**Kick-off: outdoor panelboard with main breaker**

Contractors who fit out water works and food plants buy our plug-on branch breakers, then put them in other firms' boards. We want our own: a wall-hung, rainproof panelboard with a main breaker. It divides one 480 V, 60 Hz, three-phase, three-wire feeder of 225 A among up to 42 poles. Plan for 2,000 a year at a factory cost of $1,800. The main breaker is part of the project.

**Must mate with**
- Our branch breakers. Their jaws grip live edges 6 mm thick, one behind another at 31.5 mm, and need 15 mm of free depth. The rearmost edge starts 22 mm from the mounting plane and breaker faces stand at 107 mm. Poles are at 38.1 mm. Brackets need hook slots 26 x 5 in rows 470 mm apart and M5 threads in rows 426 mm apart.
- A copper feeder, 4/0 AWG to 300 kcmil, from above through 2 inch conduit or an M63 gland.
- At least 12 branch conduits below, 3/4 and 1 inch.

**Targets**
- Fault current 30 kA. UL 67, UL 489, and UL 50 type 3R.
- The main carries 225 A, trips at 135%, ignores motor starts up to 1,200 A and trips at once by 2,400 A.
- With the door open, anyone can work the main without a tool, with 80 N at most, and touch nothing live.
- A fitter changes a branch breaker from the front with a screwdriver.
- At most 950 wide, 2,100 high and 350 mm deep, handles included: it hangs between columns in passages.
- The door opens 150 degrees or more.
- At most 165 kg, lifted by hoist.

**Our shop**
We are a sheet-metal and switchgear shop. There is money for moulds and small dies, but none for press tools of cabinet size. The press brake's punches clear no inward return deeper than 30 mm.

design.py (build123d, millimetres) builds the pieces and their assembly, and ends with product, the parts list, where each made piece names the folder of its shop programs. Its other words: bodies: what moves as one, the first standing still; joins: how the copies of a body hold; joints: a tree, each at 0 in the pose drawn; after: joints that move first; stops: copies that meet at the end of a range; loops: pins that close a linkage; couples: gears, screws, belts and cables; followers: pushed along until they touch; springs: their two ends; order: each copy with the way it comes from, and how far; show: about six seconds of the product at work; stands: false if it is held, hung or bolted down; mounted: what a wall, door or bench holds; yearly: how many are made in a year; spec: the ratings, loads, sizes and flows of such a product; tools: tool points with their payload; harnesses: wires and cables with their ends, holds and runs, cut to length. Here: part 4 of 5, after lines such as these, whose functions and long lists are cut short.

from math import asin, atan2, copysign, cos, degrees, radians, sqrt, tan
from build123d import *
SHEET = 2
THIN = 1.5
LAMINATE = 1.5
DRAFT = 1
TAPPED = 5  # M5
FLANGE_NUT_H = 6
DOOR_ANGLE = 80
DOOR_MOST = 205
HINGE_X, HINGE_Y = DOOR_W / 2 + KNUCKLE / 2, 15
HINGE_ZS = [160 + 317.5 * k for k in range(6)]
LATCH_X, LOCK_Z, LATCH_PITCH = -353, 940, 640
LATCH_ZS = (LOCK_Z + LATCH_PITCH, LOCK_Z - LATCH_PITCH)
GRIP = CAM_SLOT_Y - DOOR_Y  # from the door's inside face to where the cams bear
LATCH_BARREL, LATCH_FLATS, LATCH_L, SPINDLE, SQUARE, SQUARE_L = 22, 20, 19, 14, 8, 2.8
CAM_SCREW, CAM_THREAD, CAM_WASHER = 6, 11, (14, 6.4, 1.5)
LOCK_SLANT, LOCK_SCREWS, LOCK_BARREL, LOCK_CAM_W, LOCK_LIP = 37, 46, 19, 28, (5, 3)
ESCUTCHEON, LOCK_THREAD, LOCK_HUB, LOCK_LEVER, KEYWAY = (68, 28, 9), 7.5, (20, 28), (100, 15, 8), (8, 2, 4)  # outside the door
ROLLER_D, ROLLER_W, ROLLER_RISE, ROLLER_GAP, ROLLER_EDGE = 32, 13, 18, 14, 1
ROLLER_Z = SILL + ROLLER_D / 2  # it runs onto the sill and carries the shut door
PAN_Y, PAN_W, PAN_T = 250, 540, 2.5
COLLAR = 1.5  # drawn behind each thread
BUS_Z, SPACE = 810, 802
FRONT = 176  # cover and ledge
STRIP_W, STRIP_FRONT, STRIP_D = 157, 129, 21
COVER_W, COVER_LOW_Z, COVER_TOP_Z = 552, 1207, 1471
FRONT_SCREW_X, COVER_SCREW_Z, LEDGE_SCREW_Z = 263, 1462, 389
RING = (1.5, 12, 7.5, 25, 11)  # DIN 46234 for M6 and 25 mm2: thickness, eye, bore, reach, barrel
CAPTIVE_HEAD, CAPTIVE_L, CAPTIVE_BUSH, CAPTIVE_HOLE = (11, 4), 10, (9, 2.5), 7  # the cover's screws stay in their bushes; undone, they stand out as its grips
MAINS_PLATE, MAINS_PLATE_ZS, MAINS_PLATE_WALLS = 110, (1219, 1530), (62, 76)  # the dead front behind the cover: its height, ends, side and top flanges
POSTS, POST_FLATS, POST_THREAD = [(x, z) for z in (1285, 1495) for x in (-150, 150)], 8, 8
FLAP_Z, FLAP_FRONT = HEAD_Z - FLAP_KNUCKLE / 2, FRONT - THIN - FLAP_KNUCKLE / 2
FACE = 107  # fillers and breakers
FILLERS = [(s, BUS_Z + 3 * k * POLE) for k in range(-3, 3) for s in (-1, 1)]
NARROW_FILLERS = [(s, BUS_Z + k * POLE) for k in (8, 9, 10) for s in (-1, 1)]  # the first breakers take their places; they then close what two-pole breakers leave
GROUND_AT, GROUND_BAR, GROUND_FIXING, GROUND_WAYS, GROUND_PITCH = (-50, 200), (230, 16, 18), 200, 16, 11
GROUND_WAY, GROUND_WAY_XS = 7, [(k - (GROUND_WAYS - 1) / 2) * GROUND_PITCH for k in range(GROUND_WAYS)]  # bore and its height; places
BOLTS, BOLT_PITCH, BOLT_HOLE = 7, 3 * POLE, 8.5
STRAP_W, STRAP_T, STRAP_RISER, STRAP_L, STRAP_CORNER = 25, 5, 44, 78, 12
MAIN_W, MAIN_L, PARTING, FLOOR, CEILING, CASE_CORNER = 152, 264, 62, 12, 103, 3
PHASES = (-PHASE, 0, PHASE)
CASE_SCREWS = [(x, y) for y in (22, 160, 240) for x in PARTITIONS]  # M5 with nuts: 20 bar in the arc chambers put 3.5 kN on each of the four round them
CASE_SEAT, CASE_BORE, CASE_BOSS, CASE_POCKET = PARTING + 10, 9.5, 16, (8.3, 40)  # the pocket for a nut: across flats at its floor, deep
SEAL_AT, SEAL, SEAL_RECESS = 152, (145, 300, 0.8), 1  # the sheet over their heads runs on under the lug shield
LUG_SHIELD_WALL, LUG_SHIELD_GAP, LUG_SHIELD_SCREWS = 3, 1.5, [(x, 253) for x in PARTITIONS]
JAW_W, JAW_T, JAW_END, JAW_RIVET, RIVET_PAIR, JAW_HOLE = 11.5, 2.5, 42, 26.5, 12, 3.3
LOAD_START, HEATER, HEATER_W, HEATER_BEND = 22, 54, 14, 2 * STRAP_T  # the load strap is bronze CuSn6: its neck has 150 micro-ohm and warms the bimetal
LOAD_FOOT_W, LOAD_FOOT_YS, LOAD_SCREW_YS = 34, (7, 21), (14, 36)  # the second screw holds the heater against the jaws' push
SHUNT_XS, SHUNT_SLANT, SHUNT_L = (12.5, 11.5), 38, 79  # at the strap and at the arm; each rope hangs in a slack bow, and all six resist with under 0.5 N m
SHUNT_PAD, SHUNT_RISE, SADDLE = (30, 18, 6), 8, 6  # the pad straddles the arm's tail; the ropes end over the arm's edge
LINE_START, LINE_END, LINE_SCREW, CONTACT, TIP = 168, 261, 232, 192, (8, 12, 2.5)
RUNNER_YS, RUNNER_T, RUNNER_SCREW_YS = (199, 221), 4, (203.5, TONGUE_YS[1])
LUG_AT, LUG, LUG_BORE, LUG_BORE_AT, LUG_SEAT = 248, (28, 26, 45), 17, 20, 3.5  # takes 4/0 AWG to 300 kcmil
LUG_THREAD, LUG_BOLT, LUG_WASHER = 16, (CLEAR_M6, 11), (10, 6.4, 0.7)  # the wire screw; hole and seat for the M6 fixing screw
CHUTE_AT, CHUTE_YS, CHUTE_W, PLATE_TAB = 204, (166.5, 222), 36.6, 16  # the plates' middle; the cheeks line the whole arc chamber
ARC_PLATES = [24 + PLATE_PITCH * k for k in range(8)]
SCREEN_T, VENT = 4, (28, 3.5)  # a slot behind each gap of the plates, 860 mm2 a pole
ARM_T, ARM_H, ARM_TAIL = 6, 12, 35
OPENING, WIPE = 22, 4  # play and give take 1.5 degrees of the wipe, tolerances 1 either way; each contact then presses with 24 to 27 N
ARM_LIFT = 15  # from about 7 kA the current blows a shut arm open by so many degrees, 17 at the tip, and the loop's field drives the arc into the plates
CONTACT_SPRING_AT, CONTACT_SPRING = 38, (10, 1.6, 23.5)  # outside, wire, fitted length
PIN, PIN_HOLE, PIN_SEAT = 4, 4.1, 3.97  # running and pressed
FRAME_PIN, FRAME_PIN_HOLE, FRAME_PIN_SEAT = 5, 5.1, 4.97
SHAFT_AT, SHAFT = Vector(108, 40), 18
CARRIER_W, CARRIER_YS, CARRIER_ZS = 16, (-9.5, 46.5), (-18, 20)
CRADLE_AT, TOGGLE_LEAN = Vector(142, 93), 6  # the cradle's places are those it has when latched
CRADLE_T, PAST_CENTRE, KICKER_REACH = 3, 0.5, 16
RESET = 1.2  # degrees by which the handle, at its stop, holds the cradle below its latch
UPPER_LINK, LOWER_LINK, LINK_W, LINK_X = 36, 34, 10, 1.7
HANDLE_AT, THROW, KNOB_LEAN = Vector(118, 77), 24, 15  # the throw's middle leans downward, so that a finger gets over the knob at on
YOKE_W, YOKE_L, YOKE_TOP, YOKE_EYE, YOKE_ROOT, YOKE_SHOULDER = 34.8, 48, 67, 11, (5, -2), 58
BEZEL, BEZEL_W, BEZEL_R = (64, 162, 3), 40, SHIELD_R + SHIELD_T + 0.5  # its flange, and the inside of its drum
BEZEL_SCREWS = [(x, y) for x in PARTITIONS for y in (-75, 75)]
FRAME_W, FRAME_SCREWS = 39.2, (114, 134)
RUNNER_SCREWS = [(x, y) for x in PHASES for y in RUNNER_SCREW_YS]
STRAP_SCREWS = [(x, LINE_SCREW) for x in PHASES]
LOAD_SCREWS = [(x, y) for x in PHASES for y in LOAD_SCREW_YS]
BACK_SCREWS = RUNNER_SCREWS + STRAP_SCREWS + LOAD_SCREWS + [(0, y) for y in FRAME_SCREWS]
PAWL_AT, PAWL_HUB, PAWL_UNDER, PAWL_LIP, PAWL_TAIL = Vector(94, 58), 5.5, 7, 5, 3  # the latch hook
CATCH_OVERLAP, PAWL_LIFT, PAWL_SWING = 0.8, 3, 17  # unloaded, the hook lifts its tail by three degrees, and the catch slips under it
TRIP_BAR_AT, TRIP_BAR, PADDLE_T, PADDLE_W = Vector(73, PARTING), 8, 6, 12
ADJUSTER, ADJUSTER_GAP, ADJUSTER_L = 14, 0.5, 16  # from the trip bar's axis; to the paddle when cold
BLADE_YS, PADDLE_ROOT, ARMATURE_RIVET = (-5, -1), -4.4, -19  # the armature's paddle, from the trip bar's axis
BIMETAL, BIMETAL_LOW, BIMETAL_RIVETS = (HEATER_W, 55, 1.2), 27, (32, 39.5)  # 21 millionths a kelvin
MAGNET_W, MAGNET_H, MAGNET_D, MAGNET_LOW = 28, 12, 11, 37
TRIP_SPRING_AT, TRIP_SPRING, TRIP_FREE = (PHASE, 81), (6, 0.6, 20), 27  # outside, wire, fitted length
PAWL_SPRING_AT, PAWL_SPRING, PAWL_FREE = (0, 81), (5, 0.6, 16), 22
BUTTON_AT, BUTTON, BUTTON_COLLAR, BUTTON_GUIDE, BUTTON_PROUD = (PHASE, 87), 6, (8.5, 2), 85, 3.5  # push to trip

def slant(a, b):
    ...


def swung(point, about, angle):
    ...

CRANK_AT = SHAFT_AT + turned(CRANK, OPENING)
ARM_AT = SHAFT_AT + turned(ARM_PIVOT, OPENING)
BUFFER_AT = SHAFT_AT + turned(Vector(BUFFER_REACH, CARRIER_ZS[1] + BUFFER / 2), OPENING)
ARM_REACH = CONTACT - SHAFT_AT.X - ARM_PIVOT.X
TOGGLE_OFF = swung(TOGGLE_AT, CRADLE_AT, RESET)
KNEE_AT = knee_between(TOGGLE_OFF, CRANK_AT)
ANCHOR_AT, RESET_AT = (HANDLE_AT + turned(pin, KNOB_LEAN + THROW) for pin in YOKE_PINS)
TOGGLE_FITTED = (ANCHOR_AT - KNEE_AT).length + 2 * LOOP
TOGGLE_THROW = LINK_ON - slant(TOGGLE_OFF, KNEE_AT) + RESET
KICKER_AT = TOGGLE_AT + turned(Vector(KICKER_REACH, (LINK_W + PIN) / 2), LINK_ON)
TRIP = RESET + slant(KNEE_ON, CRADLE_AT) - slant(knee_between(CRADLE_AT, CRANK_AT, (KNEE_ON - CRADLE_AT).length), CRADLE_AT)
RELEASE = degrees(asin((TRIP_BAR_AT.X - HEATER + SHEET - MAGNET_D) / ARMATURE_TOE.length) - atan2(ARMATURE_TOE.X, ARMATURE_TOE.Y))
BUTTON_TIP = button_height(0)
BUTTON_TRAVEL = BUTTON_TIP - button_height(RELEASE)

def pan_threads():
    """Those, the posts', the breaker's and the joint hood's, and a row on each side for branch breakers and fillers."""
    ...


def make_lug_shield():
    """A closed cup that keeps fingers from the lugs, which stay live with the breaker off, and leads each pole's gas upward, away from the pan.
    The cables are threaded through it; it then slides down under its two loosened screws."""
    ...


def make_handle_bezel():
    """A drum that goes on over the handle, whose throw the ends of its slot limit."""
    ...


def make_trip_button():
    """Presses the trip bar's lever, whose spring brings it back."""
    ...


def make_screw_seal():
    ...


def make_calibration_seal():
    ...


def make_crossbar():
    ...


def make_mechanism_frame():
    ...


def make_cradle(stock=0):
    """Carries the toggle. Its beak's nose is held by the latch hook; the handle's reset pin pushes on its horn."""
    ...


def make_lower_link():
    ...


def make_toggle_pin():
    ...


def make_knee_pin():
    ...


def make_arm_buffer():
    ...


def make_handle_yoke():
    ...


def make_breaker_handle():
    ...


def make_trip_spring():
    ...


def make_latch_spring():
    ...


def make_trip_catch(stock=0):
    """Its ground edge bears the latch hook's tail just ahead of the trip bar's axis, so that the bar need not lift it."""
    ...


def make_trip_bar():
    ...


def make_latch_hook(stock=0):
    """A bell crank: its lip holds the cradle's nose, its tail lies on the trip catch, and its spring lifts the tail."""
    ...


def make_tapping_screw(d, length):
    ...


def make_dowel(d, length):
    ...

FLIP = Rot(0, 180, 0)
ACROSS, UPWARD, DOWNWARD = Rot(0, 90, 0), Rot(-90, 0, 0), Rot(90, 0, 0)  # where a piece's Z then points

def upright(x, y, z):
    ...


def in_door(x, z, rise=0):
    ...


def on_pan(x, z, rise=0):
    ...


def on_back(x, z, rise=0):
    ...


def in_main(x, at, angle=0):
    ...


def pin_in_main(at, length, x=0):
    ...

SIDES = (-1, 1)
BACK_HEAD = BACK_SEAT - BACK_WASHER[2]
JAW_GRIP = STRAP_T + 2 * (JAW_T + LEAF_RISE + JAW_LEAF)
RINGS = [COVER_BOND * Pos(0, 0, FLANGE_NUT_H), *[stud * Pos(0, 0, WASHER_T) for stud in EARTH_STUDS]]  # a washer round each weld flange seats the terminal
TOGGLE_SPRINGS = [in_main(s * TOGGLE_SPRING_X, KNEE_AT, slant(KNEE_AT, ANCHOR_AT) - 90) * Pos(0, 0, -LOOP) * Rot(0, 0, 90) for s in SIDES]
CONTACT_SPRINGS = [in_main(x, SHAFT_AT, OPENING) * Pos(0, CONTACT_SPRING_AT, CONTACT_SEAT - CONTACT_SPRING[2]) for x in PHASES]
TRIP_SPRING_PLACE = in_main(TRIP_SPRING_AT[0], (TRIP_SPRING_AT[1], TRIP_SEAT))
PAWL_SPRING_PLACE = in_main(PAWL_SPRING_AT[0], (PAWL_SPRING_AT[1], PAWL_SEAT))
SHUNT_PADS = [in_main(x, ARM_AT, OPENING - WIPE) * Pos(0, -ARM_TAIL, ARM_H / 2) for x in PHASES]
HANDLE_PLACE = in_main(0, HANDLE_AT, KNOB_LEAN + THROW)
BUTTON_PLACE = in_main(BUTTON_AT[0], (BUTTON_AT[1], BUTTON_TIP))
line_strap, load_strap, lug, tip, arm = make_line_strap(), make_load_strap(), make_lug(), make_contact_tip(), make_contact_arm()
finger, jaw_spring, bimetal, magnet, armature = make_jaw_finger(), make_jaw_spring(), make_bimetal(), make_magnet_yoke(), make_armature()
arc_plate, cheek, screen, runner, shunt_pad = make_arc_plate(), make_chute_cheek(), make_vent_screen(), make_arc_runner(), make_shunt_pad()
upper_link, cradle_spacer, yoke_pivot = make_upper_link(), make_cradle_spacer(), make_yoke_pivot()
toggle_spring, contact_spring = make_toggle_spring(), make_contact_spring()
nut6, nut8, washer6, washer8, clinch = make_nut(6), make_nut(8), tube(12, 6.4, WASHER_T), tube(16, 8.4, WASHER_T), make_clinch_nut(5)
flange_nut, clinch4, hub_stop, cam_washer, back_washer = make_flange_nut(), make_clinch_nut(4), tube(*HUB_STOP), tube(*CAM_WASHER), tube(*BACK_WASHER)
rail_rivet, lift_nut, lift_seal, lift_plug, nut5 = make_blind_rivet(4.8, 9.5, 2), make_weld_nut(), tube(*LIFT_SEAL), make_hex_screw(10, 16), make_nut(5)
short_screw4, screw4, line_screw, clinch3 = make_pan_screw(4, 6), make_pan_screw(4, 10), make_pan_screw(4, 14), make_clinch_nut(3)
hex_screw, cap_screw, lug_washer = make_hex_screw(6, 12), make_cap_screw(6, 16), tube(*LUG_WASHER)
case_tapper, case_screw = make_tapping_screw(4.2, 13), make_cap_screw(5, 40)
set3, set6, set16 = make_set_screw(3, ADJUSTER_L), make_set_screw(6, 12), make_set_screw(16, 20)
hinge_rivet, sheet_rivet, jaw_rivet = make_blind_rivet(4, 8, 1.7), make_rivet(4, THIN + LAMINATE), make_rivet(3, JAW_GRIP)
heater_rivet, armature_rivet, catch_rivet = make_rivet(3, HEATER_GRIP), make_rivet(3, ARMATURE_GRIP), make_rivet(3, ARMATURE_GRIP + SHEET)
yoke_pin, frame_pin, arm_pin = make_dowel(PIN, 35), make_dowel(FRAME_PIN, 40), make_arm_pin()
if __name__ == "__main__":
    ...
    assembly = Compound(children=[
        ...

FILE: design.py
        *[in_main(x, (y, CASE_SEAT)) * case_screw for x, y in CASE_SCREWS],  # Case screw
        *[in_main(x, (y, CASE_POCKET[1])) * FLIP * nut5 for x, y in CASE_SCREWS],  # Case nut
        in_main(0, (0, PARTING), 90 - DRAFT) * Pos(0, STRAP_T) * make_calibration_seal(),  # Calibration seal-1
        in_main(0, HANDLE_AT) * make_handle_bezel(),  # Handle bezel-1
        *[in_main(x, (HANDLE_AT.X + y, FACE + BEZEL[2])) * case_tapper for x, y in BEZEL_SCREWS],  # Bezel screw
        in_main(0, (0, 0)) * make_lug_shield(),  # Lug shield-1
        *[in_main(x, (y, FACE + LUG_SHIELD_WALL)) * case_tapper for x, y in LUG_SHIELD_SCREWS],  # Shield screw
        *[in_main(x, (0, FLOOR)) * line_strap for x in PHASES],  # Line strap
        *[in_main(x, (0, 0)) * load_strap for x in PHASES],  # Load strap
        *[in_main(x, (0, FLOOR + STRAP_T)) * runner for x in PHASES],  # Arc runner
        *[in_main(x, (y, BACK_HEAD)) * back_washer for x, y in BACK_SCREWS],  # Base washer
        *[in_main(x, (y, BACK_HEAD)) * FLIP * line_screw for x, y in RUNNER_SCREWS],  # Line screw
        *[in_main(x, (y, BACK_HEAD)) * FLIP * screw4 for x, y in STRAP_SCREWS],  # Strap screw
        *[in_main(x, (y, BACK_HEAD)) * FLIP * screw4 for x, y in LOAD_SCREWS],  # Load screw
        *[in_main(x, (LUG_AT, FLOOR + STRAP_T)) * lug for x in PHASES],  # Lug
        *[in_main(x, (LUG_AT, FLOOR + STRAP_T + LUG_SEAT)) * lug_washer for x in PHASES],  # Lug washer
        *[in_main(x, (LUG_AT, FLOOR + STRAP_T + LUG_SEAT + LUG_WASHER[2])) * cap_screw for x in PHASES],  # Lug screw
        *[in_main(x, (LUG_AT, FLOOR)) * FLIP * nut6 for x in PHASES],  # Lug nut
        *[in_main(x, (LUG_AT, FLOOR + STRAP_T + LUG[2] + 2)) * set16 for x in PHASES],  # Wire screw
        *[in_main(x, (CONTACT, FLOOR + STRAP_T)) * tip for x in PHASES],  # Contact tip
        *[in_main(x, ARM_AT, OPENING - WIPE) * Pos(0, ARM_REACH, -ARM_H / 2 - TIP[2]) * tip for x in PHASES],  # Contact tip
        *[in_main(x, ARM_AT, OPENING - WIPE) * arm for x in PHASES],  # Contact arm
        *[place * shunt_pad for place in SHUNT_PADS],  # Shunt pad
        *[pin_in_main(ARM_AT, CARRIER_W, x) * arm_pin for x in PHASES],  # Arm pin
        *[place * contact_spring for place in CONTACT_SPRINGS],  # Contact spring
        *[in_main(x, (JAW_RIVET, PARTING)) * way * Pos(s * RIVET_PAIR / 2, 0, STRAP_T / 2) * finger for x in PHASES for way in (Rot(), FLIP) for s in SIDES],  # Jaw finger
        *[in_main(x, (JAW_RIVET, PARTING)) * way * Pos(0, 0, STRAP_T / 2 + JAW_T) * jaw_spring for way in (Rot(), FLIP) for x in PHASES],  # Jaw spring
        *[in_main(x + s * RIVET_PAIR / 2, (JAW_RIVET, PARTING + JAW_GRIP / 2)) * jaw_rivet for x in PHASES for s in SIDES],  # Jaw rivet
        *[in_main(x, (CHUTE_AT, z)) * arc_plate for x in PHASES for z in ARC_PLATES],  # Arc plate
        *[in_main(x + s * (CHUTE_W + LAMINATE) / 2, (CHUTE_AT, FLOOR)) * cheek for x in PHASES for s in SIDES],  # Chute cheek
        *[in_main(x, (CHUTE_YS[1] + SCREEN_T, FLOOR + STRAP_T)) * DOWNWARD * screen for x in PHASES],  # Vent screen

        in_main(0, SHAFT_AT, OPENING) * make_crossbar(),  # Crossbar-1
        pin_in_main(CRANK_AT, CARRIER_W) * arm_pin,  # Crank pin-1
        in_main(0, (0, 0)) * make_mechanism_frame(),  # Mechanism frame-1
        *[in_main(0, (y, FLOOR + SHEET)) * clinch4 for y in FRAME_SCREWS],  # Frame nut
        *[in_main(0, (y, BACK_HEAD)) * FLIP * screw4 for y in FRAME_SCREWS],  # Frame screw
        in_main(0, (SEAL_AT, SEAL_RECESS)) * make_screw_seal(),  # Screw seal-1
        *[pin_in_main(at, 40) * frame_pin for at in (CRADLE_AT, BUFFER_AT, PAWL_AT)],  # Frame pin
        pin_in_main(BUFFER_AT, FRAME_W - 2 * SHEET - 0.2) * make_arm_buffer(),  # Arm buffer-1
        *[in_main(s * (CRADLE_T / 2 + 0.1), at) * Rot(0, 90 * s, 0) * cradle_spacer for at in (CRADLE_AT, PAWL_AT) for s in SIDES],  # Cradle spacer
        in_main(0, CRADLE_AT, RESET) * make_cradle(),  # Cradle-1
        pin_in_main(swung(KICKER_AT, CRADLE_AT, RESET), 8) * make_dowel(PIN, 8),  # Kicker pin-1
        in_main(0, TOGGLE_OFF) * ACROSS * make_toggle_pin(),  # Toggle pin-1
        *[in_main(s * (LINK_X + SHEET / 2), TOGGLE_OFF, slant(TOGGLE_OFF, KNEE_AT)) * upper_link for s in SIDES],  # Upper link
        in_main(0, KNEE_AT) * ACROSS * make_knee_pin(),  # Knee pin-1
        in_main(0, KNEE_AT, slant(KNEE_AT, CRANK_AT)) * make_lower_link(),  # Lower link-1
        HANDLE_PLACE * make_handle_yoke(),  # Handle yoke-1

        *[in_main(s * FRAME_W / 2, HANDLE_AT) * Rot(0, 90 * s, 0) * yoke_pivot for s in SIDES],  # Yoke pivot
        *[pin_in_main(at, 35) * yoke_pin for at in (ANCHOR_AT, RESET_AT)],  # Yoke pin
        HANDLE_PLACE * make_breaker_handle(),  # Breaker handle-1
        HANDLE_PLACE * Pos(0, 0, YOKE_TOP - THIN) * FLIP * make_tapping_screw(4.2, 16),  # Handle screw-1
        *[place * toggle_spring for place in TOGGLE_SPRINGS],  # Toggle spring

        in_main(0, PAWL_AT, -PAWL_LIFT) * make_latch_hook(),  # Latch hook-1
        PAWL_SPRING_PLACE * make_latch_spring(),  # Latch spring-1
        in_main(0, TRIP_BAR_AT) * make_trip_bar(),  # Trip bar-1
        in_main(0, TRIP_BAR_AT + (BLADE_YS[1] + SHEET, ARMATURE_RIVET)) * DOWNWARD * make_trip_catch(),  # Trip catch-1
        *[in_main(x, TRIP_BAR_AT + (BLADE_YS[0], ARMATURE_RIVET)) * DOWNWARD * armature for x in PHASES],  # Armature
        *[in_main(x + s * RIVET_PAIR / 2, TRIP_BAR_AT + (BLADE_YS[1], ARMATURE_RIVET)) * UPWARD * armature_rivet for x in PHASES[::2] for s in SIDES],  # Armature rivet
        *[in_main(s * RIVET_PAIR / 2, TRIP_BAR_AT + (BLADE_YS[1] + SHEET, ARMATURE_RIVET)) * UPWARD * catch_rivet for s in SIDES],  # Catch rivet
        *[in_main(x, TRIP_BAR_AT + (-PADDLE_T / 2 - ADJUSTER_GAP - ADJUSTER_L, ADJUSTER)) * DOWNWARD * set3 for x in PHASES],  # Calibration screw
        *[in_main(x, (HEATER + STRAP_T + BIMETAL[2], TRIP_BAR_AT.Y + ADJUSTER)) * UPWARD * clinch3 for x in PHASES],  # Calibration nut
        BUTTON_PLACE * make_trip_button(),  # Trip button-1
        TRIP_SPRING_PLACE * make_trip_spring(),  # Trip spring-1
        *[in_main(x, (HEATER + STRAP_T + BIMETAL[2], BIMETAL_LOW)) * DOWNWARD * bimetal for x in PHASES],  # Bimetal
        *[in_main(x, (HEATER - SHEET, MAGNET_LOW)) * magnet for x in PHASES],  # Magnet yoke
        *[in_main(x, (HEATER - SHEET, z)) * DOWNWARD * heater_rivet for x in PHASES for z in BIMETAL_RIVETS],  # Heater rivet
    ])


# ======== Product
def point(place, x=0, y=0, z=0):
    return [round(v, 3) for v in (place * Pos(x, y, z)).position]


def way(place, x=0, y=0, z=1):
    return [round(v, 6) for v in (place * Pos(x, y, z)).position - place.position]


def some(name, *numbers):
    return [f"{name}-{k}" for k in numbers]


def every(name, last, first=1):
    return some(name, *range(first, last + 1))


def made(material, finish, *names, **more):
    return {name: {"folder": name.lower().replace(" ", "_"), "material": material, "finish": finish, **more} for name in names}


def bought(what, *names, **more):
    return {name: {"bought": what, **more} for name in names}


def along_z(male, d, pitch, start, end, x=0, y=0):
    return {"male": male, "d": d, "pitch": pitch, "from": [x, y, start], "to": [x, y, end]}


def cam_thread(shoulder):
    return along_z(False, CAM_SCREW, 1, shoulder + SQUARE_L, shoulder - CAM_THREAD + 1)


def weld_stud(d, pitch, length, *names):
    return bought(f"weld stud M{d} x {length}, ISO 13918 PT, steel 4.8, copper plated", *names, material="mild steel S235", finish="copper plated steel",
                  threads=[along_z(True, d, pitch, 2, length)])


def dowel(d, length, *names):
    return bought(f"hardened dowel pin {d} m6 x {length}, steel, ISO 8734", *names, material="hardened steel, 60 HRC", finish="ground steel")


def put(copies, start=None, travel=None, path=None):
    step = {"put": [copies] if isinstance(copies, str) else copies}
    return step | ({"path": path} if path else {"from": start, "travel": travel} if start else {})


def group(name, *steps):
    return {"group": name, "steps": list(steps)}


def shunt(k, side):
    """One of a pole's two slack ropes of 0.07 copper wire in soft silicone, resistance welded to the load strap's shoulder and to the arm's pad."""
    strap = in_main(PHASES[k - 1] + side * SHUNT_XS[0], (LOAD_FOOT_YS[1], FLOOR + STRAP_T / 2))
    pad = SHUNT_PADS[k - 1] * Pos(side * SHUNT_XS[1], 0, SHUNT_RISE) * Rot(SHUNT_SLANT, 0, 0)
    return {"name": f"Shunt L{k} {'left' if side < 0 else 'right'}", "after": f"@arm {k}",
            "ends": {"strap": {"on": f"Load strap-{k}", "by": "weld", "at": point(strap), "out": way(strap, y=1, z=0)},
                     "arm": {"on": f"Shunt pad-{k}", "by": "weld", "at": point(pad), "out": way(pad, y=-1, z=0)}},
            "runs": [["strap", SHUNT_L, "arm"]],
            "wires": [[f"L{k}", "strap.1", "arm.1", "35 mm2 brown silicone flex", AMPS / 2]]}


def ring(stud, terminal, place):
    t, _, bore, reach, _ = RING
    return {"on": stud, "drawn": terminal, "by": "ring M6", "at": point(place, x=reach, z=bore / 2 + 1.5 * t), "out": way(place, x=1, z=0), "row": way(place)}


def hinge(name, on, moves, place, axis, **more):
    return {"name": name, "type": "hinge", "on": on, "moves": moves, "at": point(place), "axis": axis, **more}


GREY, RED, BLACK, YELLOW_ZINC = "#6d767b paint", "#8f1d24 plastic", "#1c1e20 plastic", "#8c8058 plating"
AHEAD, BEHIND, ABOVE, BELOW, LEFT, RIGHT = [0, -1, 0], [0, 1, 0], [0, 0, 1], [0, 0, -1], [-1, 0, 0], [1, 0, 0]
DOOR_IN, DOOR_OUT, DOOR_EDGE = way(in_door(0, 0)), way(in_door(0, 0), z=-1), way(in_door(0, 0), x=-1, z=0)
BOX_SIDES = ["Left side-1", "Right side-1"]
STACK_LAYERS = [("Joint insulator-1", "Offset strap-1", "Middle insulator-1"), ("Joint insulator-2", "Straight strap-1", "Middle insulator-2"),
                ("@sleeve", "Offset strap-2", "Front insulator-1")]
POLE_NUMBERS, AMPS = (1, 2, 3), 225
LOCK_THROW = 180 - LOCK_SLANT
COVER_TIP = Vector(COVER_TOP_Z - FLAP_Z, FRONT - FLAP_FRONT)
COVER_SWING = 180 + degrees(asin((FLAP_FRONT - STRIP_FRONT) / COVER_TIP.length)) - slant(Vector(), COVER_TIP)  # it hangs before the centre strip
SWITCHED_ON = {"handle": 2 * THROW, "cradle": RESET}
COVER_SCREWS, COVER_PITCH, COVER_TURNS = ("left screw", "right screw"), 0.8, 6
SCREWED, UNSCREWED = ({f"{name}.turn": 360 * turns for name in COVER_SCREWS} for turns in (0, COVER_TURNS))


def pole_groups(k):
    """The sub-assemblies of one breaker pole. Its shunts are welded to strap and arm before springs and mouldings come near."""
    return [
        group(f"arm {k}", put(f"Contact arm-{k}"), put(f"Contact tip-{k + 3}", BEHIND, 50), put(f"Shunt pad-{k}", way(SHUNT_PADS[0]), 50)),
        group(f"bimetal {k}", put(f"Bimetal-{k}"), put(f"Calibration nut-{k}", ABOVE, 10), put(f"Calibration screw-{k}", BELOW, 20)),
        group(f"pole {k}", put(f"Load strap-{k}"), put(f"@arm {k}", AHEAD, 60), put(f"Magnet yoke-{k}", BELOW, 70), put(f"@bimetal {k}", path=[[0, 0, 5], [0, -60, 0]]),
              put(some("Heater rivet", 2 * k - 1, 2 * k), BELOW, 70), put(every("Jaw finger", 4 * k - 2, 4 * k - 3), path=[[0, -5, 0], [0, 0, -50]]),
              put(every("Jaw finger", 4 * k, 4 * k - 1), path=[[0, 5, 0], [0, 0, -50]]), put(f"Jaw spring-{k}", AHEAD, 25),
              put(f"Jaw spring-{k + 3}", path=[[0, 5, 0], [0, 0, -50]]), put(some("Jaw rivet", 2 * k - 1, 2 * k), AHEAD, 35)),
        group(f"line {k}", put(f"Line strap-{k}"), put(f"Contact tip-{k}", AHEAD, 10), put(f"Lug-{k}", AHEAD, 20), put(f"Lug washer-{k}", AHEAD, 50),
              put(f"Lug screw-{k}", AHEAD, 60), put(f"Lug nut-{k}", BEHIND, 20), put(f"Wire screw-{k}", AHEAD, 25)),
        group(f"chute {k}", put(f"Chute cheek-{2 * k - 1}"), put(every("Arc plate", 8 * k, 8 * k - 7), RIGHT, 10), put(f"Chute cheek-{2 * k}", RIGHT, 10)),
    ]


product = {
    "name": "Plug-on distribution panelboard, 225 A, in a rainproof cabinet",
    "yearly": 2000,
    "pieces": {
        **made("galvanised steel DX51D", GREY, "Back", "Left side", "Right side", "Floor", "Roof", "Drip hood", "Hub plate", "Door"),  # what stands in the rain
        **made("steel DC01", GREY, "Trim rail", "End trim", "Side trim", "Gasket retainer", "Roller bracket", "End barrier", "Head barrier", "Centre strip",
               "Side plate", "Mains plate", "Mains cover"),
        **made("steel DC01", GREY, "Mounting pan", threads=[along_z(False, TAPPED, 0.8, 0, -PAN_T - COLLAR, x, z - BUS_Z) for x, z in pan_threads()]),
        **made("mild steel S235", GREY, "Lifting bracket"),
        **made("steel DC01", "black paint", "Gasket clip"),
        **made("galvanised steel DX51D", "zinc steel", "Standoff", "Stack clamp", "Joint bracket"),
        **made("mild steel S235", "zinc steel", "Pan spacer"),
        **made("free-cutting steel 11SMnPb30", YELLOW_ZINC, "Sill roller"),
        **made("foam", "black foam", "Side gasket", "End gasket", "Hub gasket"),  # soft closed-cell EPDM, 10 kPa when squeezed: 140 N on each cam
        **made("card", "white paper", "Directory card"),
        **made("PET", "clear", "Card pouch"),
        **made("aluminium 6101-T6", "tin", "Ground bar", threads=[along_z(False, 6, 1, GROUND_BAR[2], 10, x) for x in GROUND_WAY_XS]),
        **made("aluminium 6101-T6", "tin", "Lug", threads=[along_z(False, LUG_THREAD, 2, LUG[2], LUG_BORE_AT + 3)]),
        **made("PC-ABS V0", BLACK, "Filler", "Narrow filler"),
        **made("PC V0", "clear", "Joint hood"),
        **made("BMC", RED, "Rear insulator", "Middle insulator", "Front insulator", "Joint insulator", "Joint cap", "Trip button", "Chute cheek",
               "Vent screen"),
        **made("BMC", BLACK, "Breaker base", "Breaker cover", "Handle bezel", "Lug shield", "Breaker handle", "Crossbar", "Trip bar"),
        **made("GPO-3 laminate", RED, "Front sheet", "Feed sheet", "End sheet"),
        **made("G10 laminate", "#b9b27a plastic", "Stack sleeve", "Joint sleeve", "Cradle spacer", "Arm buffer"),
        **made("aramid paper", "#e4dcc0 paper", "Screw seal", "Calibration seal"),
        **made("copper ETP", "tin", "Bus bar", "Straight strap", "Offset strap", "Joint spacer"),
        **made("copper ETP", "silver", "Jaw finger", "Contact arm"),
        **made("copper ETP", "silver", "Line strap", threads=[along_z(False, 4, 0.7, 0, STRAP_T, y=LINE_SCREW)]),
        **made("copper ETP", "copper", "Shunt pad"),
        **made("phosphor bronze", "silver", "Load strap", threads=[along_z(False, 4, 0.7, FLOOR, FLOOR + STRAP_T, y=y) for y in LOAD_SCREW_YS]),
        **made("tungsten-copper contact", "silver", "Contact tip"),
        **made("stainless spring steel 301", "stainless steel", "Jaw spring", flexible=True),
        **made("bimetal strip steel", "steel", "Bimetal"),
        **made("spring steel", "blackened steel", "Toggle spring", "Contact spring", "Trip spring", "Latch spring"),
        **made("steel DC01", "zinc steel", "Arc plate", "Magnet yoke", "Armature", "Handle yoke", "Mechanism frame"),
        **made("steel DC01", "zinc steel", "Arc runner", threads=[along_z(False, 4, 0.7, 0, RUNNER_T, y=y) for y in RUNNER_SCREW_YS]),
        **made("steel C45", "blackened steel", "Lower link", "Trip catch"),
        **made("case-hardening steel 16MnCr5", "blackened steel", "Cradle", "Latch hook", "Upper link"),
        **made("alloy steel 42CrMo4", "blackened steel", "Toggle pin", "Knee pin"),
        **made("free-cutting steel 11SMnPb30", "zinc steel", "Yoke pivot", "Roller pin"),
        **made("free-cutting steel 11SMnPb30", "zinc steel", "Arm pin", "Crank pin", folder="arm_pin"),

        **bought("lift-off flag hinge 90 x 39 x 2, cranked, right, riveted, galvanised, stainless pin in a flanged bronze bush", "Hinge box leaf",
                 "Hinge door leaf", material="zinc steel", finish=GREY),
        **bought("quarter-turn latch M22, slotted, sealed by an O-ring", "Latch housing", material="zinc", finish="chrome",
                 threads=[along_z(True, LATCH_BARREL, 1.5, 0, LATCH_L - 0.1)]),
        **bought("quarter-turn latch M22, slotted, sealed by an O-ring", "Latch spindle", material="zinc", finish="chrome", threads=[cam_thread(LATCH_L)]),
        **bought("offset cam 46 for a quarter-turn latch, square 8", "Latch cam", material="mild steel", finish="zinc steel"),
        **bought("panel nut M22 x 1.5", "Latch nut", material="mild steel", finish="zinc steel", threads=[along_z(False, LATCH_BARREL, 1.5, 0, 5)]),
        **bought("locking L-handle 100, square 8, sealed by an O-ring", "Lock escutcheon", material="zinc", finish="chrome",
                 threads=[along_z(False, 5, 0.8, -SHEET, -SHEET - LOCK_THREAD, y=s * LOCK_SCREWS / 2) for s in SIDES]),
        **bought("locking L-handle 100, square 8, sealed by an O-ring", "Lock handle", material="zinc", finish="chrome", threads=[cam_thread(GRIP)]),
        **bought("ramped cam 46 for an L-handle, square 8", "Lock cam", material="mild steel", finish=YELLOW_ZINC),
        **bought("torque hinge 76 x 32 x 1, friction 1.5 N m, one leaf reversed and drilled, the other to weld", "Cover hinge fixed", "Cover hinge moving",
                 material="mild steel", finish=GREY),
        **bought("captive panel screw M5 with a knurled head, in a spring-loaded bush to press in", "Screw bush", material="mild steel", finish="zinc steel"),
        **bought("captive panel screw M5 with a knurled head, in a spring-loaded bush to press in", "Cover screw", material="mild steel", finish="zinc steel",
                 threads=[along_z(True, TAPPED, 0.8, 0, -CAPTIVE_L)]),
        **bought("hexagon spacer M5 x 110, male and female, 8 across flats, zinc plated", "Plate post", material="mild steel", finish="zinc steel",
                 threads=[along_z(True, TAPPED, 0.8, 0, -POST_THREAD), along_z(False, TAPPED, 0.8, MAINS_PLATE, MAINS_PLATE - POST_THREAD)]),
        **bought("carriage bolt M8 x 130, DIN 603, class 8.8, zinc plated", "Stack bolt", material="zinc steel", finish="zinc steel",
                 threads=[along_z(True, 8, 1.25, -130, -102)]),
        **bought("carriage bolt M12 x 130, DIN 603, class 8.8, zinc plated", "Joint bolt", material="zinc steel", finish="zinc steel",
                 threads=[along_z(True, 12, 1.75, -130, -94)]),
        **bought("Belleville spring washer DIN 2093 A 40, 40 x 20.4 x 2.25, 3.15 high unloaded, 6500 N", "Disc spring", material="spring steel 51CrV4",
                 finish="phosphated, dark grey"),
        **bought("hardened washer M12, DIN 6340, 35 x 13 x 5", "Joint washer", material="zinc steel", finish="zinc steel"),
        **bought("plain weld pin 4 x 12, ISO 13918 UT", "Door stud", material="mild steel S235", finish=GREY),
        **weld_stud(8, 1.25, 30, "Pan stud"), **weld_stud(6, 1, 12, "Earth stud"), **weld_stud(6, 1, 30, "Ground stud"),
        **bought("weld stud M6 x 12, ISO 13918 PT, stainless A2", "Hub stud", material="stainless steel 304", finish="stainless steel",
                 threads=[along_z(True, 6, 1, 2, 12)]),
        **bought("square weld nut M10, DIN 928", "Lifting nut", material="mild steel S235", finish=GREY, threads=[along_z(False, 10, 1.5, 0, 8)]),
        **bought("crimp ring terminal DIN 46234 6-25, tinned", "Cover terminal", "Pan terminal", material="copper ETP", finish="tin"),
        **bought("conical spring washer M8, DIN 6796, 18 x 8.4 x 2, 2.6 high unloaded", "Stack washer", material="spring steel", finish="zinc steel"),
        **bought("conical spring washer M6, DIN 6796, 14 x 6.4 x 1.5, 2 high unloaded", "Cam washer", material="spring steel", finish="zinc steel"),
        **bought("conical spring washer M4, DIN 6796, 9 x 4.3 x 1, 1.3 high unloaded", "Base washer", material="spring steel", finish="zinc steel"),
        **bought("thick washer M8, DIN 7349, 21 x 8.4 x 4, stainless A2", "Hub washer", material="stainless steel 304", finish="stainless steel"),
        **bought("serrated flange nut M6, class 8, zinc plated, DIN 6923", "Bond nut", "Earth nut", "Ground nut", material="steel, class 8",
                 finish="zinc steel", threads=[along_z(False, 6, 1, 0, FLANGE_NUT_H)]),
        **bought("ribbed conical spring washer M6, 10 x 6.4 x 0.7, 0.9 high unloaded", "Lug washer", material="spring steel", finish="zinc steel"),
        **bought("closed-end blind rivet 4 x 10, dome, ISO 15976, zinc steel, grip 3 to 5", "Box rivet", material="mild steel", finish=GREY, set=True),
        **bought("RIVET 4x4", "Door rivet", finish=GREY),  # solid: its closing head stays 2 clear of the box
        **bought("step rivet 3 x 14.8, stainless, closed on its shoulder", "Jaw rivet", material="stainless steel 304", finish="stainless steel", set=True),
        **bought("closed-end blind rivet 4.8 x 10, dome, ISO 15976, zinc steel, grip 3 to 5", "Rail rivet", material="mild steel", finish=GREY, set=True),
        **bought("ISO4017 M10x16", "Roof plug"), **bought("NYLON M10", "Plug washer"),
        **bought("CLINCH M5", "Rail nut", "Standoff nut", "Ear nut", "Tab nut"), **bought("CLINCH M4", "Frame nut", "Hinge nut"),
        **bought("CLINCH M3", "Calibration nut"), **bought("ISO4032 M5", "Case nut"), **bought("ISO4032 M6", "Lug nut"),
        **bought("ISO4032 M6 stainless", "Hub nut", material="stainless steel 304", finish="stainless steel"),
        **bought("ISO4032 M8", "Pan nut", "Stack nut"), **bought("ISO4032 M12", "Joint nut"),
        **bought("ISO7089 M6", "Bond washer"), **bought("ISO7089 M8", "Pan washer", "Earth washer"),
        **bought("ISO7045 M4x10", "Frame screw", "Load screw", "Strap screw"), **bought("ISO7045 M4x14", "Line screw"), **bought("ISO7045 M4x6 serrated", "Hinge screw"),
        **bought("ISO7045 M5x8", "Ledge screw", "Filler screw", "Hood screw"), **bought("ISO7045 M5x12 with locking patch", "Breaker screw"),
        **bought("ISO7045 M5x8 serrated", "Trim screw", "Pan screw", "Lock screw", "Tab screw", "Ear screw", "Plate screw"),  # teeth lock it, and earth the piece through its paint
        **bought("ISO7045 M6x20", "Bond screw"),
        **bought("ISO4017 M6x12", "Cam screw"), **bought("ISO4762 M6x16", "Lug screw"), **bought("ISO4762 M5x40", "Case screw"),
        **bought("ISO4026 M3x16 with locking patch", "Calibration screw"), **bought("ISO4026 M6x12", "Ground screw"), **bought("ISO4026 M16x20", "Wire screw"),
        **bought("TAPPING 4.2x13", "Bezel screw", "Shield screw"),
        **bought("TAPPING 4.2x16", "Handle screw"),
        **bought("RIVET 4x3", "Sheet rivet"),
        **bought("RIVET 3x8.2", "Heater rivet"), **bought("RIVET 3x8", "Catch rivet"), **bought("RIVET 3x6", "Armature rivet"),
        **dowel(PIN, 8, "Kicker pin"), **dowel(PIN, 35, "Yoke pin"), **dowel(FRAME_PIN, 40, "Frame pin"),
    },
    "bodies": {
        "cabinet": ["Back-1"],
        "door": ["Door-1", *every("Hinge door leaf", 6), *every("Door rivet", 12), *every("Side gasket", 2), *every("End gasket", 2), "Gasket retainer-1",
                 *every("Gasket clip", 5), *every("Roller bracket", 2),
                 "Roller pin-1", *every("Door stud", 2), "Directory card-1", "Card pouch-1", *every("Latch housing", 2), *every("Latch nut", 2),
                 "Lock escutcheon-1", *every("Lock screw", 2)],
        "upper latch": ["Latch spindle-1", "Latch cam-1", "Cam washer-1", "Cam screw-1"],
        "lower latch": ["Latch spindle-2", "Latch cam-2", "Cam washer-2", "Cam screw-2"],
        "lock": ["Lock handle-1", "Lock cam-1", "Cam washer-3", "Cam screw-3"],
        "roller": ["Sill roller-1"],
        "cover": ["Mains cover-1", *every("Cover hinge moving", 2), "Bond screw-1", "Bond washer-1", "Cover terminal-1", *every("Bond nut", 2),
                  *every("Screw bush", 2)],
        "left screw": ["Cover screw-1"],
        "right screw": ["Cover screw-2"],
        "handle": ["Handle yoke-1", "Breaker handle-1", "Handle screw-1", *every("Yoke pin", 2)],
        "crossbar": ["Crossbar-1", "Crank pin-1", *every("Arm pin", 3), *every("Contact spring", 3)],
        **{f"arm {k}": [f"Contact arm-{k}", f"Contact tip-{k + 3}", f"Shunt pad-{k}"] for k in POLE_NUMBERS},
        "cradle": ["Cradle-1", "Kicker pin-1"],
        "hook": ["Latch hook-1"],
        "upper link": [*every("Upper link", 2), "Toggle pin-1", "Knee pin-1"],
        "lower link": ["Lower link-1"],
        "trip bar": ["Trip bar-1", "Trip catch-1", *every("Catch rivet", 2), *every("Armature", 3), *every("Armature rivet", 4)],
        "button": ["Trip button-1"],
    },
    "joins": [
        *[["Back-1", copy, "weld"] for copy in (*BOX_SIDES, "Floor-1", "Roof-1", *every("Pan stud", 4), *every("Ground stud", 2))],  # seams, stud welds
        *[[copy, side, "weld"] for copy in ("Floor-1", "Roof-1") for side in BOX_SIDES],  # seams
        *[["Roof-1", copy, "weld"] for copy in ("Drip hood-1", *every("Hub stud", 4))],  # a seam all round the hood's foot, stud welds
        *[[f"Trim rail-{k}", side, "weld"] for k, side in enumerate(BOX_SIDES, 1)],  # stitches between the rivets, which only place it
        *[[f"Lifting bracket-{k}", copy, "weld"] for k, side in enumerate(BOX_SIDES, 1) for copy in ("Roof-1", side, f"Lifting nut-{k}")],  # fillets, projection welds
        # Nuts in sheet are clinched: the sheet flows into a groove of their shanks
        *[[f"Rail nut-{k}", f"Trim rail-{2 - k % 2}", "press"] for k in range(1, 13)],
        *[[f"Standoff nut-{k}", f"Standoff-{k}", "press"] for k in range(1, 5)],
        *[[copy, "End barrier-1", "press"] for copy in every("Ear nut", 2)],
        *[[copy, "Head barrier-1", "press"] for copy in every("Ear nut", 4, 3) + every("Hinge nut", 4)],
        *[[copy, "Centre strip-1", "press"] for copy in every("Tab nut", 4)],
        *[[copy, "Mains cover-1", "press"] for copy in every("Screw bush", 2)],
        *[[f"Calibration nut-{k}", f"Bimetal-{k}", "press"] for k in POLE_NUMBERS],
        *[["Door-1", copy, "weld"] for copy in ("Gasket retainer-1", *every("Gasket clip", 5), *every("Roller bracket", 2), *every("Door stud", 2))],  # spots, plugs, stud welds
        # All self-adhesive; the pouch sticks along three edges only
        *[[copy, "Door-1", "glue"] for copy in (*every("Side gasket", 2), *every("End gasket", 2), "Directory card-1", "Card pouch-1")],
        ["Roller pin-1", "Roller bracket-1", "press"],  # by its knurl; the plain end lies in the other bracket
        *[[f"Cover hinge moving-{k}", "Mains cover-1", "weld"] for k in (1, 2)],  # spots
        ["Head barrier-1", "Earth stud-1", "weld"], ["Mounting pan-1", "Earth stud-2", "weld"],
        ["Calibration seal-1", "Breaker cover-1", "glue"],
        ["Screw seal-1", "Breaker base-1", "glue"],
        ["Joint sleeve-1", "Joint insulator-3", "glue"],  # epoxy, on a jig
        # Tips and pads are silver brazed by induction, so that the rest of the copper stays hard
        *[[f"Contact tip-{k}", f"Line strap-{k}", "solder"] for k in POLE_NUMBERS],
        *[[copy, f"Contact arm-{k}", "solder"] for k in POLE_NUMBERS for copy in (f"Contact tip-{k + 3}", f"Shunt pad-{k}")],
        # The tabs' fit only keeps a chute together until it is in its chamber, whose walls then hold the cheeks on
        *[[plate, cheek, "press"] for k in POLE_NUMBERS for plate in every("Arc plate", 8 * k, 8 * k - 7) for cheek in some("Chute cheek", 2 * k - 1, 2 * k)],
        *[[copy, "Crossbar-1", "press"] for copy in ("Crank pin-1", *every("Arm pin", 3))],
        *[[copy, "Mechanism frame-1", "press"] for copy in (*every("Frame pin", 3), *every("Yoke pivot", 2), *every("Frame nut", 2))],
        ["Kicker pin-1", "Cradle-1", "press"],
        *[[pin, copy, "press"] for pin in ("Toggle pin-1", "Knee pin-1") for copy in every("Upper link", 2)],
        *[[copy, "Handle yoke-1", "press"] for copy in every("Yoke pin", 2)],
    ],
    "joints": [
        hinge("door", "cabinet", "door", upright(HINGE_X, HINGE_Y, HINGE_ZS[0]), ABOVE, range=[-DOOR_ANGLE, DOOR_MOST - DOOR_ANGLE], lifts_off=True,
              holds_by="hand"),
        *[hinge(name, "door", name, in_door(LATCH_X, z), DOOR_IN, range=[0, 90], after={"door": -DOOR_ANGLE},
                holds_by=some("Latch housing", k) + some("Latch spindle", k))
          for k, name, z in zip((1, 2), ("upper latch", "lower latch"), LATCH_ZS)],
        hinge("lock", "door", "lock", in_door(LATCH_X, LOCK_Z), DOOR_IN, range=[0, LOCK_THROW], after={"door": -DOOR_ANGLE},
              holds_by=["Lock escutcheon-1", "Lock handle-1"]),
        hinge("roller", "door", "roller", in_door(0, ROLLER_Z, ROLLER_RISE), DOOR_EDGE),
        hinge("cover", "cabinet", "cover", on_pan(0, FLAP_Z, FLAP_FRONT), RIGHT, range=[0, COVER_SWING], after=UNSCREWED,
              holds_by=["Cover hinge fixed-1", "Cover hinge moving-1"]),
        *[{"name": name, "type": "turn-slide", "on": "cover", "moves": name, "at": point(on_pan(s * FRONT_SCREW_X, COVER_SCREW_Z, FRONT)), "axis": AHEAD,
           "range": [0, COVER_PITCH * COVER_TURNS]} for s, name in zip(SIDES, COVER_SCREWS)],
        hinge("handle", "cabinet", "handle", in_main(0, HANDLE_AT), LEFT, range=[0, 2 * THROW]),  # reached with the mains cover open, which needs no tool
        hinge("contacts", "cabinet", "crossbar", in_main(0, SHAFT_AT), LEFT, range=[0, OPENING], after=SWITCHED_ON),
        *[hinge(f"wipe {k}", "crossbar", f"arm {k}", in_main(x, ARM_AT), RIGHT, range=[0, WIPE + ARM_LIFT], after=SWITCHED_ON | {"toggle": TOGGLE_THROW})
          for k, x in zip(POLE_NUMBERS, PHASES)],
        {"name": "trip button", "type": "slide", "on": "cabinet", "moves": "button", "at": point(BUTTON_PLACE, z=BUTTON_GUIDE - BUTTON_TIP), "axis": BEHIND,
         "range": [0, BUTTON_TRAVEL]},
        hinge("trip bar", "cabinet", "trip bar", in_main(0, TRIP_BAR_AT), LEFT, range=[0, RELEASE]),
        hinge("hook", "cabinet", "hook", in_main(0, PAWL_AT), RIGHT, range=[0, PAWL_SWING], after={"trip button": BUTTON_TRAVEL}),
        hinge("cradle", "cabinet", "cradle", in_main(0, CRADLE_AT), LEFT, range=[0, TRIP],
              after={"handle": 2 * THROW, "trip button": BUTTON_TRAVEL, "contacts": 0}),
        hinge("toggle", "cradle", "upper link", in_main(0, TOGGLE_OFF), RIGHT, range=[0, TOGGLE_THROW], after=SWITCHED_ON),
        hinge("knee", "upper link", "lower link", in_main(0, KNEE_AT), RIGHT),
    ],
    "loops": [{"between": ["lower link", "crossbar"], "at": point(in_main(0, CRANK_AT)), "axis": RIGHT}],
    "couples": [{"follows": f"{name}.slide", "drive": f"{name}.turn", "ratio": COVER_PITCH / 360, "between": [f"Cover screw-{k}", f"Standoff nut-{k}"]}
                for k, name in enumerate(COVER_SCREWS, 1)],
    "followers": [
        *[{"joint": f"wipe {k}", "between": some("Contact tip", k + 3, k), "toward": -1} for k in POLE_NUMBERS],
        # Bimetals and magnets turn the trip bar as the button does
        {"joint": "trip bar", "between": ["Trip bar-1", "Trip button-1"], "toward": -1},
        {"joint": "hook", "between": ["Latch hook-1", "Cradle-1"], "toward": -1},
    ],
    "stops": [
        {"joint": "door", "at": -DOOR_ANGLE, "between": ["Gasket clip-2", "Left side-1"]},
        {"joint": "cover", "at": 0, "between": ["Mains cover-1", "Standoff-1"]},
        {"joint": "cover", "at": COVER_SWING, "between": ["Mains cover-1", "Centre strip-1"]},
        {"joint": "handle", "at": 0, "between": ["Breaker handle-1", "Handle bezel-1"]},
        {"joint": "handle", "at": 2 * THROW, "between": ["Breaker handle-1", "Handle bezel-1"]},
        {"joint": "contacts", "at": 0, "between": ["Crossbar-1", "Arm buffer-1"]},
        {"joint": "toggle", "at": TOGGLE_THROW, "between": ["Upper link-1", "Kicker pin-1"]},
        {"joint": "trip button", "at": 0, "between": ["Trip button-1", "Breaker cover-1"]},
        {"joint": "trip button", "at": BUTTON_TRAVEL, "between": ["Trip button-1", "Trip bar-1"]},  # whose armatures then lie on the magnets
        {"joint": "cradle", "at": TRIP, "between": ["Kicker pin-1", "Upper link-1"]},  # through the links, with the crossbar on its buffer
    ],
    "springs": [
        *[{"copy": f"Toggle spring-{k}", "from": ["upper link", point(place)], "to": ["handle", point(place, z=TOGGLE_FITTED)]}
          for k, place in enumerate(TOGGLE_SPRINGS, 1)],
        *[{"copy": f"Contact spring-{k}", "from": [f"arm {k}", point(place)], "to": ["crossbar", point(place, z=CONTACT_SPRING[2])]}
          for k, place in enumerate(CONTACT_SPRINGS, 1)],
        {"copy": "Trip spring-1", "from": ["cabinet", point(TRIP_SPRING_PLACE)], "to": ["trip bar", point(TRIP_SPRING_PLACE, z=TRIP_SPRING[2])]},
        {"copy": "Latch spring-1", "from": ["cabinet", point(PAWL_SPRING_PLACE)], "to": ["hook", point(PAWL_SPRING_PLACE, z=PAWL_SPRING[2])]},
    ],
    # Supply: one feeder of 480 V, three phases, 225 A. The installer brings it through the roof's hub to the three lugs, and its earth to the ground bar.
    # Each phase: lug, line strap, contacts, arm, two shunts, heater, jaws, feed strap, joint, bar. There is no control circuit.
    # The branch circuits leave by the floor's knockouts. Breakers take the place of fillers, and no space may be open when the panel is made live.
    # Trims and dead front are earthed by serrated M5 screws in clinch nuts, the rails by their welds.
    # The door carries nothing live and has no strap: its six hinges are riveted on bare metal, and turn on stainless pins in bronze.
    "harnesses": [
        *[shunt(k, s) for k in POLE_NUMBERS for s in SIDES],
        {"name": "Cover bond", "after": "@cover",
         "ends": {"cover": ring("Bond screw-1", "Cover terminal-1", RINGS[0]),
                  "barrier": ring("Earth stud-1", "Cover terminal-2", RINGS[1])},
         "runs": [["cover", 178, "barrier"]],
         "wires": [["PE", "cover.1", "barrier.1", "25 mm2 green-yellow flex"]]},
        {"name": "Pan bond", "after": "Pan terminal-1",
         "ends": {"pan": ring("Earth stud-2", "Pan terminal-1", RINGS[2]),
                  "bar": {"on": "Ground bar-1", "by": "screw",
                          "at": point(on_back(GROUND_AT[0] + GROUND_WAY_XS[0], GROUND_AT[1] + GROUND_BAR[1] / 2, GROUND_WAY)), "out": ABOVE}},
         "runs": [["pan", 125, "bar"]],
         "wires": [["PE", "pan.1", "bar.1", "AWG4 green-yellow"]]},
    ],
    "order": [
        # Box; like the door it is welded and riveted bare, and then powder coated with the hinges' pins and bushes masked
        put("Back-1"), put(BOX_SIDES, AHEAD, 40),
        group("roof", put("Roof-1"), put(every("Lifting bracket", 2), BELOW, 40), put(every("Lifting nut", 2), BELOW, 80),
              put(every("Hub stud", 4), ABOVE, 40), put("Drip hood-1", ABOVE, 20)),
        put("Floor-1", path=[[0, -5, 0], [0, 0, -40]]), put("@roof", path=[[0, -5, 0], [0, 0, 80]]),
        put(every("Pan stud", 4) + every("Ground stud", 2), AHEAD, 300),
        *[step for k, s in enumerate(SIDES, 1) for step in (group(f"rail {k}", put(f"Trim rail-{k}"), put(some("Rail nut", *range(k, 13, 2)), BEHIND, 45)),
                                                            put(f"@rail {k}", path=[[-60 * s, 0, 0], [0, -120, 0]]),
                                                            put(every("Rail rivet", 4 * k, 4 * k - 3), [s, 0, 0], 20))],
        put(every("Hinge box leaf", 6), RIGHT, 20), put(every("Box rivet", 12), RIGHT, 30),
        put(every("Hub washer", 4), ABOVE, 40), put("Hub gasket-1", ABOVE, 40), put("Hub plate-1", ABOVE, 40), put(every("Hub nut", 4), ABOVE, 40),
        put(every("Plug washer", 2), ABOVE, 40), put(every("Roof plug", 2), ABOVE, 45),
        put("Ground bar-1", AHEAD, 300), put(every("Ground nut", 2) + every("Ground screw", GROUND_WAYS), AHEAD, 300), put(every("Pan spacer", 4), AHEAD, 300),
        # Main breaker
        *[step for k in POLE_NUMBERS for step in pole_groups(k)],
        group("crossbar", put("Crossbar-1"), put(every("Contact spring", 3), way(CONTACT_SPRINGS[0], z=-1), 40),
              *[put(f"@pole {k}", path=[[20 * v for v in way(CONTACT_SPRINGS[0], z=-1)], [0, 60, 0]]) for k in POLE_NUMBERS],
              put(every("Arm pin", 3), path=[[22, 0, 0], [0, 50, 0]])),
        group("trip bar", put("Trip bar-1"), put(every("Armature", 3), BELOW, 20), put("Trip catch-1", ABOVE, 30),
              put(every("Armature rivet", 4) + every("Catch rivet", 2), ABOVE, 40)),
        group("cradle", put("Upper link-1"), put(["Toggle pin-1", "Knee pin-1"], RIGHT, 25), group("kicker", put("Cradle-1"), put("Kicker pin-1", RIGHT, 25)),
              put("@kicker", RIGHT, 25), put("Lower link-1", RIGHT, 25), put("Upper link-2", RIGHT, 25)),
        group("handle", put("Handle yoke-1"), put("Breaker handle-1", way(HANDLE_PLACE), 30), put("Handle screw-1", way(HANDLE_PLACE, z=-1), 80),
              put(every("Yoke pin", 2), RIGHT, 40), put(every("Toggle spring", 2), BEHIND, 60)),
        group("frame", put("Mechanism frame-1"), put(every("Frame nut", 2), AHEAD, 80)),
        # A fixture holds poles and trip bar until they are in the base; the toggle springs are hooked on the knee pin last
        group("mechanism", put("@crossbar"), put("@cradle", way(CONTACT_SPRINGS[0]), 50), put("Crank pin-1", path=[[25, 0, 0], [0, -90, 0]]),
              put("@frame", path=[[0, 0, 36], [0, 100, 0]]), put("Arm buffer-1", path=[[0, -3, 6], [0, 0, 90]]),
              put("Latch hook-1", path=[[0, 0, -5], [10, 0, 0], [0, -80, 0]]), put(every("Cradle spacer", 4), AHEAD, 80), put(every("Frame pin", 3), RIGHT, 100),
              put("@handle", AHEAD, 80), put("Yoke pivot-1", path=[[-8, 0, 0], [0, -100, 0]]), put("Yoke pivot-2", path=[[8, 0, 0], [0, -100, 0]]),
              put("@trip bar", RIGHT, 160)),
        group("lid", put("Breaker cover-1"), put("Trip button-1", BEHIND, 70)),
        group("breaker", put("Breaker base-1"), *[put(f"@line {k}", AHEAD, 80) for k in POLE_NUMBERS], put(every("Arc runner", 3), AHEAD, 80),
              put(every("Base washer", 9), BEHIND, 25), put(every("Line screw", 6) + every("Strap screw", 3), BEHIND, 25),
              put(["Trip spring-1", "Latch spring-1"], AHEAD, 60), put("@mechanism", AHEAD, 100), put(every("Base washer", 17, 10), BEHIND, 25),
              put(every("Frame screw", 2) + every("Load screw", 6), BEHIND, 25),
              *[put(f"@chute {k}", AHEAD, 140) for k in POLE_NUMBERS], put(every("Vent screen", 3), AHEAD, 140), put("@lid", AHEAD, 110),
              put(every("Case nut", 6), BEHIND, 50), put(every("Case screw", 6), AHEAD, 130), put("Handle bezel-1", way(HANDLE_PLACE), 70),
              put(every("Bezel screw", 4), AHEAD, 65), put("Screw seal-1", BEHIND, 10), put("Calibration seal-1", BELOW, 10), put("Lug shield-1", ABOVE, 80),
              put(every("Shield screw", 2), AHEAD, 65)),
        # Interior
        *[group(f"standoff {k}", put(f"Standoff-{k}"), put(f"Standoff nut-{k}", BEHIND, 190)) for k in range(1, 5)],
        group("ledge", put("End barrier-1"), put(every("Ear nut", 2), BEHIND, 190), put("End sheet-1", BELOW, 60), put(every("Sheet rivet", 2), BELOW, 60)),
        group("head", put("Head barrier-1"), put(["Earth stud-1", *every("Hinge nut", 4)], ABOVE, 60), put(every("Ear nut", 4, 3), BEHIND, 190),
              put("Feed sheet-1", ABOVE, 60), put(every("Sheet rivet", 4, 3), ABOVE, 60)),
        group("strip", put("Centre strip-1"), *[put(every("Tab nut", k + 1, k), path=[[0, 0, -10 * s], [0, 30, 0]]) for k, s in zip((1, 3), SIDES)]),
        group("cover", put("Mains cover-1"), *[put(some("Cover hinge fixed", k) + some("Cover hinge moving", k), BEHIND, 30) for k in (1, 2)],
              *[put(some("Screw bush", k) + some("Cover screw", k), AHEAD, 20) for k in (1, 2)], put("Bond washer-1", AHEAD, 20), put("Bond screw-1", AHEAD, 40),
              *[put(copy, BEHIND, 30) for copy in ("Bond nut-1", "Cover terminal-1", "Bond nut-2")]),

        group("interior", put("Mounting pan-1"), put("Earth stud-2", AHEAD, 20), put("Earth washer-2", AHEAD, 20), put("Stack clamp-1", BEHIND, 20),
              put(every("Stack bolt", BOLTS), BEHIND, 150), put("Rear insulator-1", AHEAD, 140), put(every("Stack sleeve", BOLTS), AHEAD, 140),
              group("joint bolt", put("Joint bracket-1"), put("Joint bolt-1", BEHIND, 150)), put("@joint bolt", AHEAD, 150), put("Disc spring-1", AHEAD, 150),
              group("sleeve", put("Joint insulator-3"), put("Joint sleeve-1", AHEAD, 150)),
              *[put(copy, AHEAD, 150) for k, (under, strap, over) in enumerate(STACK_LAYERS, 1)
                for copy in (under, f"Bus bar-{k}", strap, f"Joint spacer-{k}", over)],
              *[put(copies, AHEAD, 50) for copies in ("Front sheet-1", "Stack clamp-2", every("Stack washer", BOLTS), every("Stack nut", BOLTS), "Joint cap-1",
                                                      "Disc spring-2", "Joint washer-1", "Joint nut-1")],
              put("@breaker", path=[[0, 0, 35], [0, -160, 0]]), put(every("Breaker screw", 4), AHEAD, 180),
              *[put(f"@standoff {k}", AHEAD, 190) for k in range(1, 5)], put(every("Pan screw", 16, 9), AHEAD, 200), put("@ledge", AHEAD, 200),
              put(every("Pan screw", 4), AHEAD, 200), put(every("Ledge screw", 2), AHEAD, 20),
              put("@head", AHEAD, 200),  # its rivets reach over the topmost fillers; it stays loose until the strip is in
              *[put(f"{name}-{k}", path=[[15 * s, 0, 0], [0, -200, 0]]) for name, places in (("Filler", FILLERS), ("Narrow filler", NARROW_FILLERS))
                for k, (s, _) in enumerate(places, 1)],
              put(every("Filler screw", len(FILLERS + NARROW_FILLERS)), AHEAD, 200),
              put("@strip", AHEAD, 100), put(every("Tab screw", 2), BELOW, 100), put(every("Pan screw", 8, 5), AHEAD, 200),
              put(every("Tab screw", 4, 3), ABOVE, 420), put("Joint hood-1", path=[[0, 0, 15], [0, -200, 0]]),
              put(every("Hood screw", 4) + every("Plate post", 4), AHEAD, 200), put("Mains plate-1", AHEAD, 100), put(every("Plate screw", 4), AHEAD, 100),
              *[put(copy, path=[[0, 0, 20], [0, -60, 0]]) for copy in ("Earth washer-1", "Cover terminal-2", "Earth nut-1")],
              put("@cover", AHEAD, 50), put(every("Hinge screw", 4), path=[[0, 0, -20], [0, -50, 0]]),
              *[put(f"Side plate-{k}", [s, 0, 0], 130) for k, s in enumerate(SIDES, 1)], put(every("Ear screw", 4), AHEAD, 30)),
        put("@interior", AHEAD, 300), put(every("Pan washer", 4), AHEAD, 300), put("Pan terminal-1", AHEAD, 300),
